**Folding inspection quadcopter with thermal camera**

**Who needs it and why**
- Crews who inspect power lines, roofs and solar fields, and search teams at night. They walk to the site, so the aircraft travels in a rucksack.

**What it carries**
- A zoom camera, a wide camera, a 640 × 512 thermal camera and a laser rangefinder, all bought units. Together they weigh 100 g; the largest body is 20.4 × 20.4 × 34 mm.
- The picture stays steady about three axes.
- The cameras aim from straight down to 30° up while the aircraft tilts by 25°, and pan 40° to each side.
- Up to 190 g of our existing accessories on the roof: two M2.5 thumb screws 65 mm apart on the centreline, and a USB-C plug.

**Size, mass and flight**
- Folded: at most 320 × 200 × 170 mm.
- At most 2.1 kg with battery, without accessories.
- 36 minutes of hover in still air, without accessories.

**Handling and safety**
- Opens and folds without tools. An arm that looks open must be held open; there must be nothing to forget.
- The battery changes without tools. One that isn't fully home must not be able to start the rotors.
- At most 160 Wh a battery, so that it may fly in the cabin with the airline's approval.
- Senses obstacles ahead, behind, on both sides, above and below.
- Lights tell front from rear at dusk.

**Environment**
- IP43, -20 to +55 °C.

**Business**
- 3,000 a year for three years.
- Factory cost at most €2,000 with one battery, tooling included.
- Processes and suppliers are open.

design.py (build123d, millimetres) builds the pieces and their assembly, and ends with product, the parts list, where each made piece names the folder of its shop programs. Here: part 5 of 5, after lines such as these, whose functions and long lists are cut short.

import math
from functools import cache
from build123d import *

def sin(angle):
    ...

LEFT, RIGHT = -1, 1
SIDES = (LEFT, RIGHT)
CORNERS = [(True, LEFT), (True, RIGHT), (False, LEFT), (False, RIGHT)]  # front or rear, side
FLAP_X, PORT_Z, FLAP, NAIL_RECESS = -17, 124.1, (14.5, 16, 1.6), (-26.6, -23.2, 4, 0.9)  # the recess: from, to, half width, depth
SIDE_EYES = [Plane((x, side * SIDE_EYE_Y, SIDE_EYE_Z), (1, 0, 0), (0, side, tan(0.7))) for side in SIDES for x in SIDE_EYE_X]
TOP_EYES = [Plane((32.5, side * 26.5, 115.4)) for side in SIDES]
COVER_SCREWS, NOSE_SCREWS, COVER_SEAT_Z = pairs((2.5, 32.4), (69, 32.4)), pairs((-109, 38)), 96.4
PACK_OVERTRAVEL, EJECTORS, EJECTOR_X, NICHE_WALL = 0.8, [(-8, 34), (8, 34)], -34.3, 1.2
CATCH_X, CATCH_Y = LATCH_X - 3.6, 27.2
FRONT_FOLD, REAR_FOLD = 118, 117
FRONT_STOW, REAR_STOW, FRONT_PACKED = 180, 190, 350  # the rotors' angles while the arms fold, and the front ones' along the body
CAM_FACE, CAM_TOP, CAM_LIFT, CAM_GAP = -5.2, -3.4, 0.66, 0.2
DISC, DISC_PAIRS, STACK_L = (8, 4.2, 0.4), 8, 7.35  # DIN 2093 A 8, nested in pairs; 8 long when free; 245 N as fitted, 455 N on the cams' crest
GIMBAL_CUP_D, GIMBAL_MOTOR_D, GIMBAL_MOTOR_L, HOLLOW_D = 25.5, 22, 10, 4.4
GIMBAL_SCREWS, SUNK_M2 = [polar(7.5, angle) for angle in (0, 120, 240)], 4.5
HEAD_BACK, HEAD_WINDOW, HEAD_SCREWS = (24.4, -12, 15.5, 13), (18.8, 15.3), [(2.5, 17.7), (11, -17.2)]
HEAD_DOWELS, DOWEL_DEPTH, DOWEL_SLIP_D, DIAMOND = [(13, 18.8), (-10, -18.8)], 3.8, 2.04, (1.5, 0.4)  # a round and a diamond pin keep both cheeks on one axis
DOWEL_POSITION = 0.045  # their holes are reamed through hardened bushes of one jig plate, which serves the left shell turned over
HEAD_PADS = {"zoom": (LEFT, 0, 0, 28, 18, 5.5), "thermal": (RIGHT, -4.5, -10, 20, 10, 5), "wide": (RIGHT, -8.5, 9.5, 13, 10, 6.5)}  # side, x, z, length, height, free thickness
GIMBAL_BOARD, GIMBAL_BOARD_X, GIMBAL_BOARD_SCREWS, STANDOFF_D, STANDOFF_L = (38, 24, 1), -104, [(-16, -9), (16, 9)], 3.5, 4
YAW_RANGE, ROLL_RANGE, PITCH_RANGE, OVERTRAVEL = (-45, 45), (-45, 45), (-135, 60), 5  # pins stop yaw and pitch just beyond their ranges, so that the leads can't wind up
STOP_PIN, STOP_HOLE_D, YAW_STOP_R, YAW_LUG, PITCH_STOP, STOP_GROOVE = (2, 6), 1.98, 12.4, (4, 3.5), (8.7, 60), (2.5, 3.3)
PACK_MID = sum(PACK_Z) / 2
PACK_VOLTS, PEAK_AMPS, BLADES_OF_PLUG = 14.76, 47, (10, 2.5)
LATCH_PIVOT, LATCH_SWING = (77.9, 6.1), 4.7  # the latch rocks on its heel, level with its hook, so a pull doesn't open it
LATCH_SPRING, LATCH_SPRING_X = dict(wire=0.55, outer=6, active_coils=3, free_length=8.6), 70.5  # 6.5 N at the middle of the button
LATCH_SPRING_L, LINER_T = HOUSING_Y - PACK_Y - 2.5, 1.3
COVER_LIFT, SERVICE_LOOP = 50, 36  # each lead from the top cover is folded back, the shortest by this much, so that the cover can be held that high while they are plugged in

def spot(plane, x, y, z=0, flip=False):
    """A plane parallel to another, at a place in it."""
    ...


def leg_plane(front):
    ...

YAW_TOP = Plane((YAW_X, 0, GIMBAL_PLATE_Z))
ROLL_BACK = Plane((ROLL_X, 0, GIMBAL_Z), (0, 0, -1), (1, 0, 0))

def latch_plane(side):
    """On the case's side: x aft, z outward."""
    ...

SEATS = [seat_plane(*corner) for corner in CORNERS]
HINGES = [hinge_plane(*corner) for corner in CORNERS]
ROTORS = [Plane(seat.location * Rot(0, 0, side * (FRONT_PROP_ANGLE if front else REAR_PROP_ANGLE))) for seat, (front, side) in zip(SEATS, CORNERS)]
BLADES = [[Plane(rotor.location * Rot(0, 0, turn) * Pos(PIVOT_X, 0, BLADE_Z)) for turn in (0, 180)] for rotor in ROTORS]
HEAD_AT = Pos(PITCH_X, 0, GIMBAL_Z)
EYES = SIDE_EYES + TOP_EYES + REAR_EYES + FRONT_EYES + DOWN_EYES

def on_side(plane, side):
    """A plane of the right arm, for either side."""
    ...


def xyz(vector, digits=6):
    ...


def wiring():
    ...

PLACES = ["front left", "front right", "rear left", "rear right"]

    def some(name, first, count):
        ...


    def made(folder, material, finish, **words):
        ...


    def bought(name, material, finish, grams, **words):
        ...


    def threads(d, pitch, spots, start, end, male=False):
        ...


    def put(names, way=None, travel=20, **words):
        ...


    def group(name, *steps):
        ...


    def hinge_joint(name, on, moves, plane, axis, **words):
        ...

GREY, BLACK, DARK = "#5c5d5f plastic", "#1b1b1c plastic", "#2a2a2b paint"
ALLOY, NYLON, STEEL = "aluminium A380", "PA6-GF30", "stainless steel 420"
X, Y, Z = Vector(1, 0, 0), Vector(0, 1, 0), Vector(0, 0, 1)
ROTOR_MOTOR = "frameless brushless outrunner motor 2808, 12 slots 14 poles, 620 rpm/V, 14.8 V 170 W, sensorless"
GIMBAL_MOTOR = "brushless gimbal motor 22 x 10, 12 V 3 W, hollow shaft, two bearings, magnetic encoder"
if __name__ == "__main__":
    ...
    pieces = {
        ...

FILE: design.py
        "Hinge pin": made("hinge_pin", STEEL, "steel"), "Hinge cover": made("hinge_cover", "PA6", BLACK),
        "Hinge spring": bought("stack of 16 disc springs DIN 2093 A 8, 8 x 4.2 x 0.4, eight nested pairs, 420 N at 1.2 mm", "spring steel", "steel", 1.8),
        "Front hinge cap": made("front_hinge_cap", "PC-ABS", GREY), "Rear hinge cap": made("rear_hinge_cap", "PC-ABS", GREY),

        "Motor base": made("motor_base", "aluminium 6061-T6", "aluminium"), "Bearing spacer": made("bearing_spacer", "aluminium 6061-T6", "aluminium"),
        "Motor bell": made("motor_bell", "aluminium 6061-T6", "#1b1b1c paint"), "Motor shaft": made("motor_shaft", "stainless steel 420", "steel"),
        "Motor stator": bought(ROTOR_MOTOR, "electrical steel M270-35A", "copper", 27), "Motor magnet ring": bought(ROTOR_MOTOR, "steel", "#1b1b1c paint", 12),
        "Motor bearing outer ring": {"bought": "BEARING 684"}, "Motor bearing inner ring": {"bought": "BEARING 684"},
        "Shim washer": bought("shim washer 4.1 x 5.6 x 0.5", "brass", "brass", 0.05), "Circlip": {"bought": "DIN6799 3.2"},
        "Bell washer": bought("washer 2.2 x 6 x 0.8", "stainless steel 304", "steel", 0.16), "Bell screw": {"bought": "ISO4762 M2x5"},
        "Wave washer": bought("wave spring washer 4.7 x 8 x 0.1, 0.6 high when free, 4 N at 0.3", "stainless spring steel 301", "steel", 0.02),
        "Propeller hub": made("propeller_hub", NYLON, BLACK), "Hub plate": made("hub_plate", NYLON, BLACK),
        "Clockwise blade": made("cw_blade", NYLON, "#29292a plastic"), "Anticlockwise blade": made("ccw_blade", NYLON, "#29292a plastic"),

        "Gimbal plate": made("gimbal_plate", "aluminium 5052-H32", "aluminium"), "Damper": made("damper", "silicone", "black rubber"), "Gimbal boot": made("gimbal_boot", "rubber EPDM", "black rubber"),
        "Cable bush": bought("cable bush for a 5 mm hole, 1.5 long", "PA6", BLACK, 0.03),
        "Stand-off": bought("self-clinching stand-off M2 x 4 for a 3.5 mm hole", "stainless steel 303", "steel", 0.2, threads=threads(2, 0.4, [(0, 0)], STANDOFF_L, 0)),
        "Stop pin": {"bought": "ISO2338 2x6"}, "Head dowel": {"bought": "ISO2338 2x6"}, "Diamond pin": bought("diamond locating pin 2 x 6", "stainless steel 420", "steel", 0.12),
        "Gimbal motor stator": bought(GIMBAL_MOTOR, "aluminium 6061-T6", DARK, 11, threads=threads(2, 0.4, GIMBAL_SCREWS, 0, -3.2)),
        "Gimbal motor rotor": bought(GIMBAL_MOTOR, "aluminium 6061-T6", DARK, 8, threads=threads(2, 0.4, GIMBAL_SCREWS, -GIMBAL_MOTOR_L, 3 - GIMBAL_MOTOR_L)),
        "Yaw arm": made("yaw_arm", ALLOY, DARK), "Yaw arm cover": made("yaw_arm_cover", "aluminium 5052-H32", DARK), "Yoke": made("yoke", ALLOY, DARK),
        "Motor cap": made("motor_cap", "PC-ABS", "#2a2a2b plastic"), "Pitch pin": made("pitch_pin", "aluminium 7075-T6", "aluminium"), "Pitch trunnion": made("pitch_trunnion", "aluminium 6061-T6", DARK),
        "Pitch bearing outer ring": {"bought": "BEARING 686"}, "Pitch bearing inner ring": {"bought": "BEARING 686"},
        "Left head shell": made("left_head_shell", ALLOY, DARK), "Right head shell": made("right_head_shell", ALLOY, DARK), "Lens plate": made("lens_plate", "aluminium 5052-H32", "#111112 paint"),
        "Zoom camera": bought("zoom camera module, 1/2 inch 48 MP, 10 x optical, 5 V 1.5 W", "aluminium 6061-T6", DARK, 46),
        "Wide camera": bought("wide camera module, 48 MP, 24 mm equivalent, 5 V 0.8 W", "aluminium 6061-T6", DARK, 12),
        "Thermal camera": bought("thermal camera core 640 x 512, 9 mm lens, 5 V 1.5 W", "aluminium 6061-T6", DARK, 32),
        "Laser rangefinder": bought("laser rangefinder module, 10 to 1500 m, 5 V 1 W", "aluminium 6061-T6", DARK, 10),
        "Zoom window": bought("coated glass window 15.3 x 0.8", "glass", "#1c2340 plastic", 0.4), "Wide window": bought("coated glass window 9 x 0.8", "glass", "#1c2340 plastic", 0.15),
        "Thermal window": bought("germanium window 10.9 x 0.8", "glass", "chrome", 0.4), "Laser window": bought("coated glass window 2.8 x 0.8", "glass", "#3a1420 plastic", 0.02),
        "Head sensor module": bought("video serialiser module, 9 to 36 V 1.6 W, with a 5 V 2 A step-down converter for the sensors, and a gyro on an SPI lead of its own", "FR4", "green plastic", 2.5),
        **{f"{name.capitalize()} camera pad": bought(f"soft thermal pad {length} x {high} x {thick}, 6 W/mK", "silicone", "#8fa3b8 rubber", round(0.003 * length * high * thick, 1))
           for name, (*_, length, high, thick) in HEAD_PADS.items()},
        "Rangefinder pad": bought("thermal pad 20 x 13 x 0.25, 6 W/mK", "silicone", "#8fa3b8 rubber", 0.2),
    }

    bodies = {"frame": ["Main shell-1"]}
    cords, tabs = [f"{name} seam cord-1" for name in ("Left", "Tail", "Right")], some("End tab", 1, 2) + some("Series tab", 1, 6)
    head_pads = [f"{name.capitalize()} camera pad-1" for name in HEAD_PADS] + ["Rangefinder pad-1"]
    joins = [["Beacon lens-1", "Top cover-1", "glue"], ["Lamp board-5", "Top cover-1", "glue"], ["Port flap-1", "Top cover-1", "snap"],
             *[[name, "Main shell-1", "glue"] for name in cords], ["Bezel seal-1", "Nose bezel-1", "glue"], *[["Gimbal boot-1", host, "glue"] for host in ("Gimbal plate-1", "Main shell-1")],
             *[[name, "Bay liner-1", "glue"] for name in some("Ejector spring", 1, 2)], *[[pad, host, "glue"] for pad, host in zip(head_pads, ("Zoom camera-1", "Thermal camera-1", "Wide camera-1", "Laser rangefinder-1"))],
             *[[name, "Battery board-1", "solder"] for name in tabs], *[[f"End pad-{n}", host, "glue"] for n, end in enumerate(("Front", "Rear"), 1) for host in (f"{end} end plate-1", "Cell-2")],
             *[[f"{name} grille-1", other, "glue"] for name in ("Left", "Right", "Rear") for other in ("Top cover-1", f"{name} vent mesh-1")],
             *[[name, host, "glue"] for name, host in zip(some("Vision camera", 1, 12), ["Top cover-1"] * 8 + ["Nose bezel-1"] * 2 + ["Belly cover-1"] * 2)],
             *[[bar, f"Vision camera-{2 * k + n}", "glue"] for k, bar in enumerate(some("Flank stereo bar", 1, 2) + some("Cross stereo bar", 1, 2)) for n in (1, 2)],
             *[[bar, f"Vision camera-{n}", "glue"] for bar, first in (("Nose stereo bar-1", 9), ("Belly stereo bar-1", 11)) for n in (first, first + 1)],
             *[[name, "Main shell-1", "glue"] for name in ("Left splash guard-1", "Right splash guard-1", *some("Grommet", 1, 2))], *[[name, "Main shell-1", "press"] for name in some("Vent plug", 1, 2)],
             *[[name, "Top cover-1", "press"] for name in some("Accessory insert", 1, 2)], ["Air tunnel-1", "Top cover-1", "glue"], *[[name, "Right head shell-1", "press"] for name in ("Head dowel-1", "Diamond pin-1")],
             *[[name, "Heat spreader-1", "glue"] for name in some("Bridge thermal pad", 1, 4) + some("Frame thermal pad", 1, 2)],
             ["Range sensor-1", "Belly cover-1", "glue"], ["Satellite receiver-1", "Frame-1", "glue"], ["Battery plug-1", "Power board-1", "solder"], ["Processor-1", "Main board-1", "solder"], ["Thermal pad-1", "Processor-1", "glue"],
             *[[name, host, "snap"] for name in some("Damper", 1, 4) for host in ("Frame-1", "Gimbal plate-1")],
             ["Left battery case-1", "Right battery case-1", "weld"], ["Latch housing-1", "Left battery case-1", "weld"], ["Latch housing-2", "Right battery case-1", "weld"],
             ["Battery socket-1", "Battery board-1", "solder"], ["Power button-1", "Right battery case-1", "glue"],
             *[[f"Cell-{k}", f"Cell-{k + 1}", "glue"] for k in (1, 2, 3)], ["Cell pad-1", "Cell-1", "glue"], ["Cell pad-2", "Cell-4", "glue"], ["Cell pad-2", "Right battery case-1", "glue"],
             ["Yaw arm cover-1", "Yaw arm-1", "glue"], *[[f"Motor cap-{k + 1}", host, "glue"] for k, host in enumerate(["Yaw arm-1"] * 2 + ["Yoke-1"] * 2)],
             *[[name, host, "glue"] for name, host in zip(some("Cable bush", 1, 4), ("Gimbal plate-1", "Yaw arm-1", "Yaw arm-1", "Yoke-1"))],
             *[[name, "Gimbal plate-1", "press"] for name in (*some("Stand-off", 1, 2), "Stop pin-1")], ["Stop pin-2", "Yoke-1", "press"],
             ["Pitch bearing outer ring-1", "Pitch trunnion-1", "glue"], ["Head sensor module-1", "Zoom camera-1", "glue"],
             ["Lens plate-1", "Left head shell-1", "glue"], ["Exhaust duct-1", "Top cover-1", "glue"],
             *[[f"{name}-1", "Lens plate-1", "glue"] for name in ("Zoom camera", "Wide camera", "Thermal camera", "Laser rangefinder")],
             *[[f"{name} window-1", f"{name} camera-1", "glue"] for name in ("Zoom", "Wide", "Thermal")], *[[name, "Laser rangefinder-1", "glue"] for name in some("Laser window", 1, 2)]]
    joints, stops, followers, springs, drives, arm_steps, last_steps = [], [], [], [], [], [], []
    stowed = {}  # how each propeller lies while its arm folds: both blades along the arm, leading edge to leading edge
    for k, (place, (front, side)) in enumerate(zip(PLACES, CORNERS)):
        n, name, seat, hinge = k + 1, place.capitalize(), SEATS[k], HINGES[k]
        arm, leg, strip = (f"{name} {part}-1" for part in ("arm", "leg", "channel cover"))
        lens = f"Red lamp lens-{n}" if front else f"Green lamp lens-{n - 2}"
        clockwise = k in (0, 3)
        blades = some("Clockwise blade" if clockwise else "Anticlockwise blade", 1 + 2 * (k > 1), 2)
        outer, inner = some("Motor bearing outer ring", 2 * k + 1, 2), some("Motor bearing inner ring", 2 * k + 1, 2)
        strip_screws, leg_screw_copies, motor_screws, pivots = some("Arm screw", 2 * k + 1, 2), some("Arm screw", 2 * k + 9, 2), some("Motor screw", 3 * k + 1, 3), some("Blade screw", 2 * k + 1, 2)
        own = lambda *names: [f"{piece}-{n}" for piece in names]
        aerial, washers = own("Antenna") if front else [], some("Wave washer", 2 * k + 1, 2)
        bodies[f"{place} arm"] = [arm, leg, strip, lens, *aerial, *outer, *strip_screws, *leg_screw_copies, *motor_screws,
                                  *own("Hinge sleeve", "Hinge cover", "Motor base", "Motor stator", "Bearing spacer", "Lamp board", "Foot pad", "Cable clip")]
        bodies[f"{place} cam"] = own("Hinge cam")
        bodies[f"{place} rotor"] = [*inner, *pivots, *washers, *own("Motor magnet ring", "Motor bell", "Motor shaft", "Shim washer", "Circlip", "Bell washer", "Bell screw", "Propeller hub", "Hub plate")]
        joins += [[strip, arm, "glue"],  # epoxy along both rims closes the arm to a tube
                  [*own("Hinge sleeve"), arm, "overmould"], [*own("Hinge cover"), arm, "glue"], [*own("Foot pad"), leg, "glue"], [lens, arm, "glue"],
                  [*own("Lamp board"), lens, "glue"], [*own("Motor stator", "Motor base"), "glue"], [*own("Motor magnet ring", "Motor bell"), "glue"], [*own("Motor shaft", "Motor bell"), "press"],
                  *[[name, *own("Motor base"), "glue"] for name in outer], *[[name, *own("Motor shaft"), "press"] for name in inner], [*own("Cable clip"), strip, "glue"], *[[name, leg, "glue"] for name in aerial]]
        fold = FRONT_FOLD if front else REAR_FOLD
        turn, swing = (-1 if clockwise else 1), (FRONT_STOW if front else REAR_STOW)
        stowed[place] = {f"{place} blade 1": 90 * turn, f"{place} blade 2": -90 * turn, f"{place} rotor": side * swing}
        joints += [hinge_joint(f"{place} fold", "frame", f"{place} arm", hinge, hinge.z_dir * side * (-1 if front else 1), range=[0, fold], holds_by=own("Hinge cam", "Hinge base"), lifted=True),
                   {"name": f"{place} cam", "type": "slide", "on": f"{place} arm", "moves": f"{place} cam", "at": xyz(hinge.origin), "axis": xyz(hinge.z_dir), "range": [-CAM_GAP / 2, CAM_LIFT + 0.04]},
                   hinge_joint(f"{place} rotor", f"{place} arm", f"{place} rotor", seat, seat.z_dir)]
        for b, (blade, plane) in enumerate(zip(blades, BLADES[k]), 1):
            bodies[f"{place} blade {b}"] = [blade]
            joints.append(hinge_joint(f"{place} blade {b}", f"{place} rotor", f"{place} blade {b}", plane, plane.z_dir, range=[-90, 90], holds_by=[washers[b - 1], blade]))
            stops += [{"joint": f"{place} blade {b}", "at": end, "between": [blade, *own("Propeller hub")]} for end in (-90, 90)]
        stops += [{"joint": f"{place} fold", "at": 0, "between": [arm, "Main shell-1"]}, {"joint": f"{place} fold", "at": fold, "between": [arm, "Top cover-1" if front else "Main shell-1"]}]
        followers.append({"joint": f"{place} cam", "between": own("Hinge cam", "Hinge base"), "toward": -1})
        springs.append({"copy": f"Hinge spring-{n}", "from": [f"{place} cam", xyz(hinge.offset(CAM_TOP).origin)], "to": ["frame", xyz(hinge.offset(CAM_TOP + STACK_L).origin)]})
        drives.append({"joint": f"{place} rotor", "by": own("Motor stator", "Motor magnet ring"), "rated": 0.1, "peak": 0.2, "speed": 45000, "brake": False})
        top, axis = seat.z_dir, hinge.z_dir
        leg_axis = seat.location * on_side(leg_plane(front), side).location
        arm_steps += [
            # Each press has an anvil under one end of the shaft and pushes on an inner ring or the bell's hub, so that no force goes through the balls.
            group(f"{place} bell", put(own("Motor bell")), put(own("Motor magnet ring"), -top, 25)),
            group(f"{place} spindle", put(own("Motor shaft")), put([outer[1], inner[1]], -top)),
            group(f"{place} motor", put(own("Motor base")), put(f"@{place} spindle", -top, 25), put(own("Bearing spacer"), -top), put([outer[0], inner[0]], -top),
                  put(own("Shim washer"), -top, 6), put(own("Circlip"), -ROTORS[k].x_dir, 16), put(own("Motor stator"), top), put(f"@{place} bell", top, 25),
                  put(own("Bell washer"), top, 6), put(own("Bell screw"), top, 10)),
            group(f"{place} lamp", put(lens), put(own("Lamp board"), -seat.x_dir, 6)),
            group(f"{place} leg", put(leg), put(own("Foot pad"), -Z, 6), *[put(aerial, Plane(leg_axis).z_dir, 50)] * front),
            group(f"{place} channel cover", put(strip), put(own("Cable clip"), top, 6)),
            group(f"{place} arm", put(own("Hinge sleeve")), put(arm, axis, 20), put(own("Hinge cover"), axis, 15), put(f"@{place} motor", top, 10),
                  put(motor_screws, -top), put(f"@{place} lamp", -top, 15), put(f"@{place} leg", -top, 10), put(leg_screw_copies, -top, 10), put(f"@{place} channel cover", -top, 14), put(strip_screws, -top, 10)),
            put(f"@{place} arm", Y * side, 30),
            group(f"{place} cartridge", put(own("Hinge base")), *[put(own(piece), axis, 20) for piece in ("Hinge cam", "Hinge spring", "Hinge pin")]), put(f"@{place} cartridge", -axis, 26),
            put(some("Short tapping screw", 3 + 2 * k, 2), -axis, 8)]
        last_steps += [put(f"Front hinge cap-{n}", -axis, 8) if front else put(f"Rear hinge cap-{n - 2}", path=[[0, 0, -4], [0, 20 * side, 0]]), put(own("Hinge cap screw"), -axis, 8),
                       put(own("Propeller hub"), top, 8), put(blades, top, 10), put(washers, top, 6), put(own("Hub plate"), top, 8), put(pivots, top, 12)]
    for place, joint in zip(PLACES, [joint for joint in joints if joint["name"].endswith("fold")]):
        rear = place.replace("front", "rear")
        joint["after"] = {**stowed[rear], **({f"{rear} fold": REAR_FOLD, **stowed[place]} if place != rear else {})}

    sunk_at = lambda k: some("Sunk screw", 1 + 3 * k, 3)  # the three screws of one motor face
    bodies["yaw arm"] = ["Yaw arm-1", "Yaw arm cover-1", "Gimbal motor rotor-1", "Gimbal motor stator-2", *some("Motor cap", 1, 2), *some("Cable bush", 2, 2), *sunk_at(1), *sunk_at(2)]
    bodies["yoke"] = ["Yoke-1", "Gimbal motor rotor-2", "Gimbal motor stator-3", "Pitch pin-1", "Pitch bearing inner ring-1", "Cable bush-4", "Stop pin-2", *some("Motor cap", 3, 2), *some("Yoke screw", 1, 3), *sunk_at(3), *sunk_at(6)]
    optics = ["Zoom camera-1", "Wide camera-1", "Thermal camera-1", "Laser rangefinder-1"]
    windows = ["Zoom window-1", "Wide window-1", "Thermal window-1", *some("Laser window", 1, 2)]
    bodies["head"] = ["Left head shell-1", "Right head shell-1", "Lens plate-1", *optics, *windows, *head_pads, "Head sensor module-1", "Gimbal motor rotor-3", "Pitch trunnion-1", "Pitch bearing outer ring-1",
                      *some("Head screw", 1, 2), "Head dowel-1", "Diamond pin-1", *sunk_at(4), *sunk_at(5)]
    bodies["battery"] = ["Right battery case-1", "Left battery case-1", *some("Cell", 1, 4), *tabs, *some("Cell pad", 1, 2), *some("End pad", 1, 2), "Front end plate-1", "Rear end plate-1",
                         "Battery board-1", "Battery socket-1", "Power button-1", *some("Latch housing", 1, 2), *some("Latch spring", 1, 2)]
    joints += [hinge_joint("gimbal yaw", "frame", "yaw arm", YAW_TOP, Z, range=list(YAW_RANGE)), hinge_joint("gimbal roll", "yaw arm", "yoke", ROLL_BACK, X, range=list(ROLL_RANGE)),
               hinge_joint("gimbal pitch", "yoke", "head", Plane(HEAD_AT), Y, range=list(PITCH_RANGE)),
               {"name": "battery", "type": "slide", "on": "frame", "moves": "battery", "at": [0, 0, PACK_MID], "axis": [1, 0, 0], "range": [-PACK_OVERTRAVEL, 115], "comes_out": True,
                "after": {"left latch": LATCH_SWING, "right latch": LATCH_SWING}, "holds_by": ["Latch-1", "Main shell-1"]}]
    stops.append({"joint": "battery", "at": -PACK_OVERTRAVEL, "between": ["Right battery case-1", "Bay liner-1"]})
    drives += [{"joint": f"gimbal {name}", "by": [f"Gimbal motor stator-{n}", f"Gimbal motor rotor-{n}"], "rated": 0.02, "peak": 0.04, "speed": 100, "brake": False} for n, name in enumerate(("yaw", "roll", "pitch"), 1)]
    for n, (name, side) in enumerate(zip(("left", "right"), SIDES), 1):
        plane = spot(latch_plane(side), LATCH_SPRING_X, 0)
        bodies[f"{name} latch"] = [f"Latch-{n}"]
        joints.append(hinge_joint(f"{name} latch", "battery", f"{name} latch", spot(latch_plane(side), LATCH_PIVOT[0], 0, LATCH_PIVOT[1]), -plane.y_dir, range=[0, LATCH_SWING]))
        stops += [{"joint": f"{name} latch", "at": 0, "between": [f"Latch-{n}", f"Latch housing-{n}"]}, {"joint": f"{name} latch", "at": LATCH_SWING, "between": [f"Latch-{n}", f"{name.capitalize()} battery case-1"]}]
        springs.append({"copy": f"Latch spring-{n}", "from": ["battery", xyz(plane.origin)], "to": [f"{name} latch", xyz(plane.offset(LATCH_SPRING_L).origin)]})

    gimbal_motor = lambda n: [f"Gimbal motor stator-{n}", f"Gimbal motor rotor-{n}"]
    aircraft = [
        put("Main shell-1"), *[put(f"Vent plug-{n}", Y * side, 5) for n, side in enumerate(SIDES, 1)], put(["Left splash guard-1", "Right splash guard-1"], Z, 25),
        group("bezel", put("Nose bezel-1"), put(some("Vision camera", 9, 2), X, 12), put("Nose stereo bar-1", X, 12), put("Bezel seal-1", X, 14)), put("@bezel", -X, 20), put(some("Short tapping screw", 1, 2), Z, 10),
        *arm_steps, put(some("Grommet", 1, 2), -X, 10),
        # The arms' wires are drawn up over the shell's rim and soldered to the power board there; the bay goes down with them.
        group("power board", put("Power board-1"), put("Battery plug-1", X, 10)),
        group("spreader", put("Heat spreader-1"), put(some("Bridge thermal pad", 1, 4), X, 6), put(some("Frame thermal pad", 1, 2), Z, 6)),
        group("bay", put("Bay liner-1"), put(some("Ejector spring", 1, 2), X, 10), put("@power board", -X, 15), put(some("Board spacer", 1, 4), -X, 6), put("@spreader", -X, 15), put(some("Long tapping screw", 1, 4), -X, 15)), put("@bay", Z, 90),
        group("belly", put("Belly cover-1"), put([*some("Vision camera", 11, 2), "Range sensor-1"], Z, 15), put("Belly stereo bar-1", Z, 10)), put("@belly", -Z, 15), put(some("Shell screw", 7, 6), -Z, 15),
        group("gimbal mount", put("Gimbal plate-1"), put([*some("Stand-off", 1, 2), "Stop pin-1"], -Z, 8), put(gimbal_motor(1), -Z, 8), put([*sunk_at(0), "Cable bush-1"], Z, 8), put("Gimbal board-1", Z, 6), put(some("Frame screw", 15, 2), Z, 8),
              put("Gimbal boot-1", -Z, 15), put(some("Damper", 1, 4), Z, 8)),
        group("main board", put("Main board-1"), put("Processor-1", Z, 6), put("Thermal pad-1", Z, 6)),
        group("frame", put("Frame-1"), put("Inertial module-1", -Z, 15), put(some("Frame screw", 13, 2), Z, 10), put("@gimbal mount", -Z, 10), put("Satellite receiver-1", Z, 10), put("@main board", Z, 15),
              put(some("Frame screw", 5, 4), Z, 10), put("Heat sink-1", Z, 10), put("Blower-1", Z, 15), put(some("Frame screw", 9, 4), Z)),
        put("@frame", path=[xyz(HINGES[0].z_dir * 3), [0, 0, 40]]), put(some("Frame screw", 1, 4), -Z, 45),  # the front hinges' pins locate it
        # Each gimbal lead is threaded plug first, the video lead before the thinner ones, and is plugged in before the caps and the top cover close.
        group("yaw arm", put("Yaw arm-1"), put(gimbal_motor(2), -X, 10), put([*sunk_at(2), "Cable bush-3"], X, 10)),
        put("@yaw arm", -Z, 12), put([*sunk_at(1), "Cable bush-2"], -Z, 12), put("Yoke-1", -X, 10), put([*some("Yoke screw", 1, 3), "Cable bush-4"], -X, 10),
        group("optics", put("Lens plate-1"), *[put(name, X, 10) for name in optics[:3]], group("rangefinder", put(optics[3]), put(head_pads[3], Z, 4)), put("@rangefinder", X, 10),
              put(windows, -X, 6), put("Head sensor module-1", X, 6), put(head_pads[0], -Y, 8), put(head_pads[1:3], Y, 8)),
        group("right half", put("Right head shell-1"), put(["Head dowel-1", "Diamond pin-1"], -Y, 8), put("Pitch trunnion-1", Y, 6), put(sunk_at(5), -Y, 30), put(["Pitch bearing outer ring-1", "Pitch bearing inner ring-1"], Y, 8)),
        group("head", put("Left head shell-1"), put(gimbal_motor(3), -Y, 6), put(sunk_at(4), Y, 30), put("@optics", Y, 30), put("@right half", Y, 30), put(some("Head screw", 1, 2), -Y, 35)),
        put("@head", -X, 40), put(sunk_at(3), -Y, 10), put("Stop pin-2", Y, 12), put("Pitch pin-1", Y, 15), put(sunk_at(6), Y, 10),
        put("Yaw arm cover-1", Y, 60), put("Motor cap-1", -Z, 5), put("Motor cap-2", X, 5), put("Motor cap-3", -Y, 8), put("Motor cap-4", Y, 8),
        group("top", put("Top cover-1"), *[put(f"Vision camera-{k + 1}", -eye.z_dir, 8) for k, eye in enumerate(EYES[:8])],
              put("Cross stereo bar-2", -X, 4), put("Exhaust duct-1", path=[[-8, 0, 0], [0, 0, -25]]), put(["Expansion socket-1", "Lamp board-5"], -Z, 30), put(some("Port screw", 1, 2), -Z, 30), put("Air tunnel-1", -Z, 25),
              *[put(bar, -eye.z_dir, 4) for bar, eye in zip(["Cross stereo bar-1", *some("Flank stereo bar", 1, 2)], TOP_EYES[:1] + SIDE_EYES[::2])],
              put(["Beacon lens-1", *some("Accessory insert", 1, 2)], Z, 12), put("Port flap-1", Z, 12),
              *[step for name in ("Left", "Right", "Rear") for step in (group(f"{name} vent", put(f"{name} grille-1"), put(f"{name} vent mesh-1", -Z, 5)), put(f"@{name} vent", Z, 10))]),
        put(cords, Z, 30), put("@top", Z, COVER_LIFT), *[put(f"Shell screw-{k + 1}", path=[[0, 0, -20], [0, math.copysign(30, y), 0]]) for k, (_, y) in enumerate(COVER_SCREWS)], put(some("Shell screw", 5, 2), -Z, 15),
        *last_steps]
    hook_travel = round((LATCH_PIVOT[0] - CATCH_X) * sin(LATCH_SWING), 1)
    latch_steps = lambda n: [put(f"{piece}-{n}", Y * SIDES[n - 1], 12) for piece in ("Latch spring", "Latch", "Latch housing")]
    cell_tabs = [["End tab-1", "Series tab-1"], some("Series tab", 2, 2), some("Series tab", 4, 2), ["Series tab-6", "End tab-2"]]
    order = [
        # Each latch housing is welded to its empty half of the case, which lies on an anvil.
        put("Right battery case-1"), *latch_steps(2), group("left case", put("Left battery case-1"), *latch_steps(1)),
        group("battery board", put("Battery board-1"), put("Battery socket-1", -X, 6)),
        group("cells", put(["Cell-1", *cell_tabs[0]]), *[put([f"Cell-{k + 1}", *cell_tabs[k]], Y, 12) for k in (1, 2, 3)], put("Cell pad-1", -Y, 6), put("Cell pad-2", Y, 6),
              put("End pad-1", -X, 8), put("Front end plate-1", -X, 8), put("@battery board", -X, 8), put("End pad-2", X, 6), put("Rear end plate-1", X, 6)),
        put("Power button-1", -Y, 12), put("@cells", -Y, 45), put("@left case", -Y, 30),
        group("aircraft", *aircraft), put("@aircraft", -X, 120, aside={"Latch-1": [0, hook_travel, 0], "Latch-2": [0, -hook_travel, 0]})]

    def dowel_holes(side):
        """A point on the reamed wall of each."""
        return [[x + (DOWEL_SLIP_D if side == LEFT else STOP_HOLE_D) / 2, side * DOWEL_DEPTH / 2, z] for x, z in HEAD_DOWELS]

    def flying(turns):
        return {f"{place} rotor": 360 * turns * (-1 if k in (0, 3) else 1) for k, place in enumerate(PLACES)}

    def folded(front):
        return {f"{place} fold": FRONT_FOLD if front else REAR_FOLD for place in PLACES if place.startswith("front") == front}

    stow = {name: value for moves in stowed.values() for name, value in moves.items()}
    level = {"gimbal yaw": 0, "gimbal roll": 0, "gimbal pitch": 0}
    # Supply: battery 4S, 14.76 V, 8 Ah, 47 A peak, through its own board (60 A of fuses, switches in the plus line, thermistor, a controller that holds it on or off) and the blade connector to the power board; its latches key it.
    # Rotor motors: one three-phase bridge each on the power board, 11 A at most from the pack, 4.5 A in a phase at hover and 13 A for seconds; sensed by back-EMF; no brakes.
    # Their wires: three of 0.5 mm2 in PTFE down each arm.
    # Arm lamps: 5 V, 22 mA, from the power board by a pair in each arm. Aerials: coax from each front leg to the main board.
    # Main board: 14.76 V, 2.3 A by the link lead, fused at 3 A; it makes 5 V (blower, beacon, expansion port), 3.3 V (radio, stereo cameras, range sensor, satellite receiver, inertial module) and the processor's core rail.
    # Gimbal board: 14.76 V, 0.8 A from the main board, fused at 1 A; one driver and one lead, with the encoder's wires, for each gimbal motor.
    # Head: 14.76 V, 0.45 A (0.6 A on an empty pack) from the main board, fused at 1 A, by the video lead, a bundle of 16 micro-coaxial wires: four for plus, four for minus, two for control and a pair for each camera.
    # Its sensor module makes 5 V, 1.2 A for itself and, by a short flex to each, for the three cameras and the rangefinder. On the ground, without the rotors' wind, it runs one camera at a time.
    # Its gyro: 3.3 V and SPI by a six-core lead straight to the gimbal board; its plug has eight ways, the motors' six.
    # Stereo cameras: each pair has its own I2C channel, and its flex straps the second camera's address; one trigger and one reset line reach all twelve.
    # Stop: the remote disarms the bridges, and a press of 2 s on the battery's button cuts its output; there is no wired stop button.
    product = {
        "name": "Folding thermal inspection quadcopter drone", "yearly": 3000, "balances": True,
        "pieces": pieces, "bodies": bodies, "joins": joins, "joints": joints, "stops": stops, "followers": followers, "springs": springs, "drives": drives,
        "bends": [["Ejector spring-1", "Left battery case-1"], ["Ejector spring-2", "Right battery case-1"]],
        "tools": [{"on": "Top cover-1", "at": [FLAP_X, 0, PORT_Z], "payload_kg": 0.19}],
        "tolerances": {f"{name} head shell": {"datums": [[HEAD_SCREWS[0][0] + 1.6, 0, HEAD_SCREWS[0][1]], *dowel_holes(side)], "features": [{"at": place, "position": DOWEL_POSITION} for place in dowel_holes(side)]}
                       for name, side in zip(("Left", "Right"), SIDES)},
        "cables": wiring(), "order": order,
        "show": [{"move": {**flying(2), "gimbal pitch": -80, "gimbal yaw": 40}, "seconds": 1.2, "steady": True}, {"light": True, "seconds": 0.2},
                 {"move": {**flying(4), "gimbal pitch": -30, "gimbal yaw": -40, "gimbal roll": 25}, "seconds": 1.2, "steady": True},
                 {"move": {**flying(6), "gimbal pitch": 20, "gimbal yaw": 0, "gimbal roll": -25}, "seconds": 1.2, "steady": True},
                 {"move": {**level, **{name: value + flying(6).get(name, 0) for name, value in stow.items()}}, "seconds": 0.8},
                 {"move": folded(False), "seconds": 0.9}, {"move": folded(True), "seconds": 0.9},
                 {"move": {f"{place} rotor": flying(6)[f"{place} rotor"] + side * FRONT_PACKED for place, side in zip(PLACES, SIDES)}, "seconds": 0.6}],
        # IP43: meshes, vent plugs, splash guards, grommets, foam cords in the cover's seam, a seal behind the bezel, a boot round the yaw motor, and varnished boards.
        "spec": {"grams": 1860, "volts": PACK_VOLTS, "watts": 185, "ip": 43, "run_hours": 0.6, "celsius": [-20, 55], "use": "outdoor", "rpm": 4600,
                 "loads": [{"on": f"Motor base-{n}", "newtons": 11, "way": xyz(seat.z_dir), "at": xyz(seat.origin)} for n, seat in enumerate(SEATS, 1)]},  # full thrust
    }
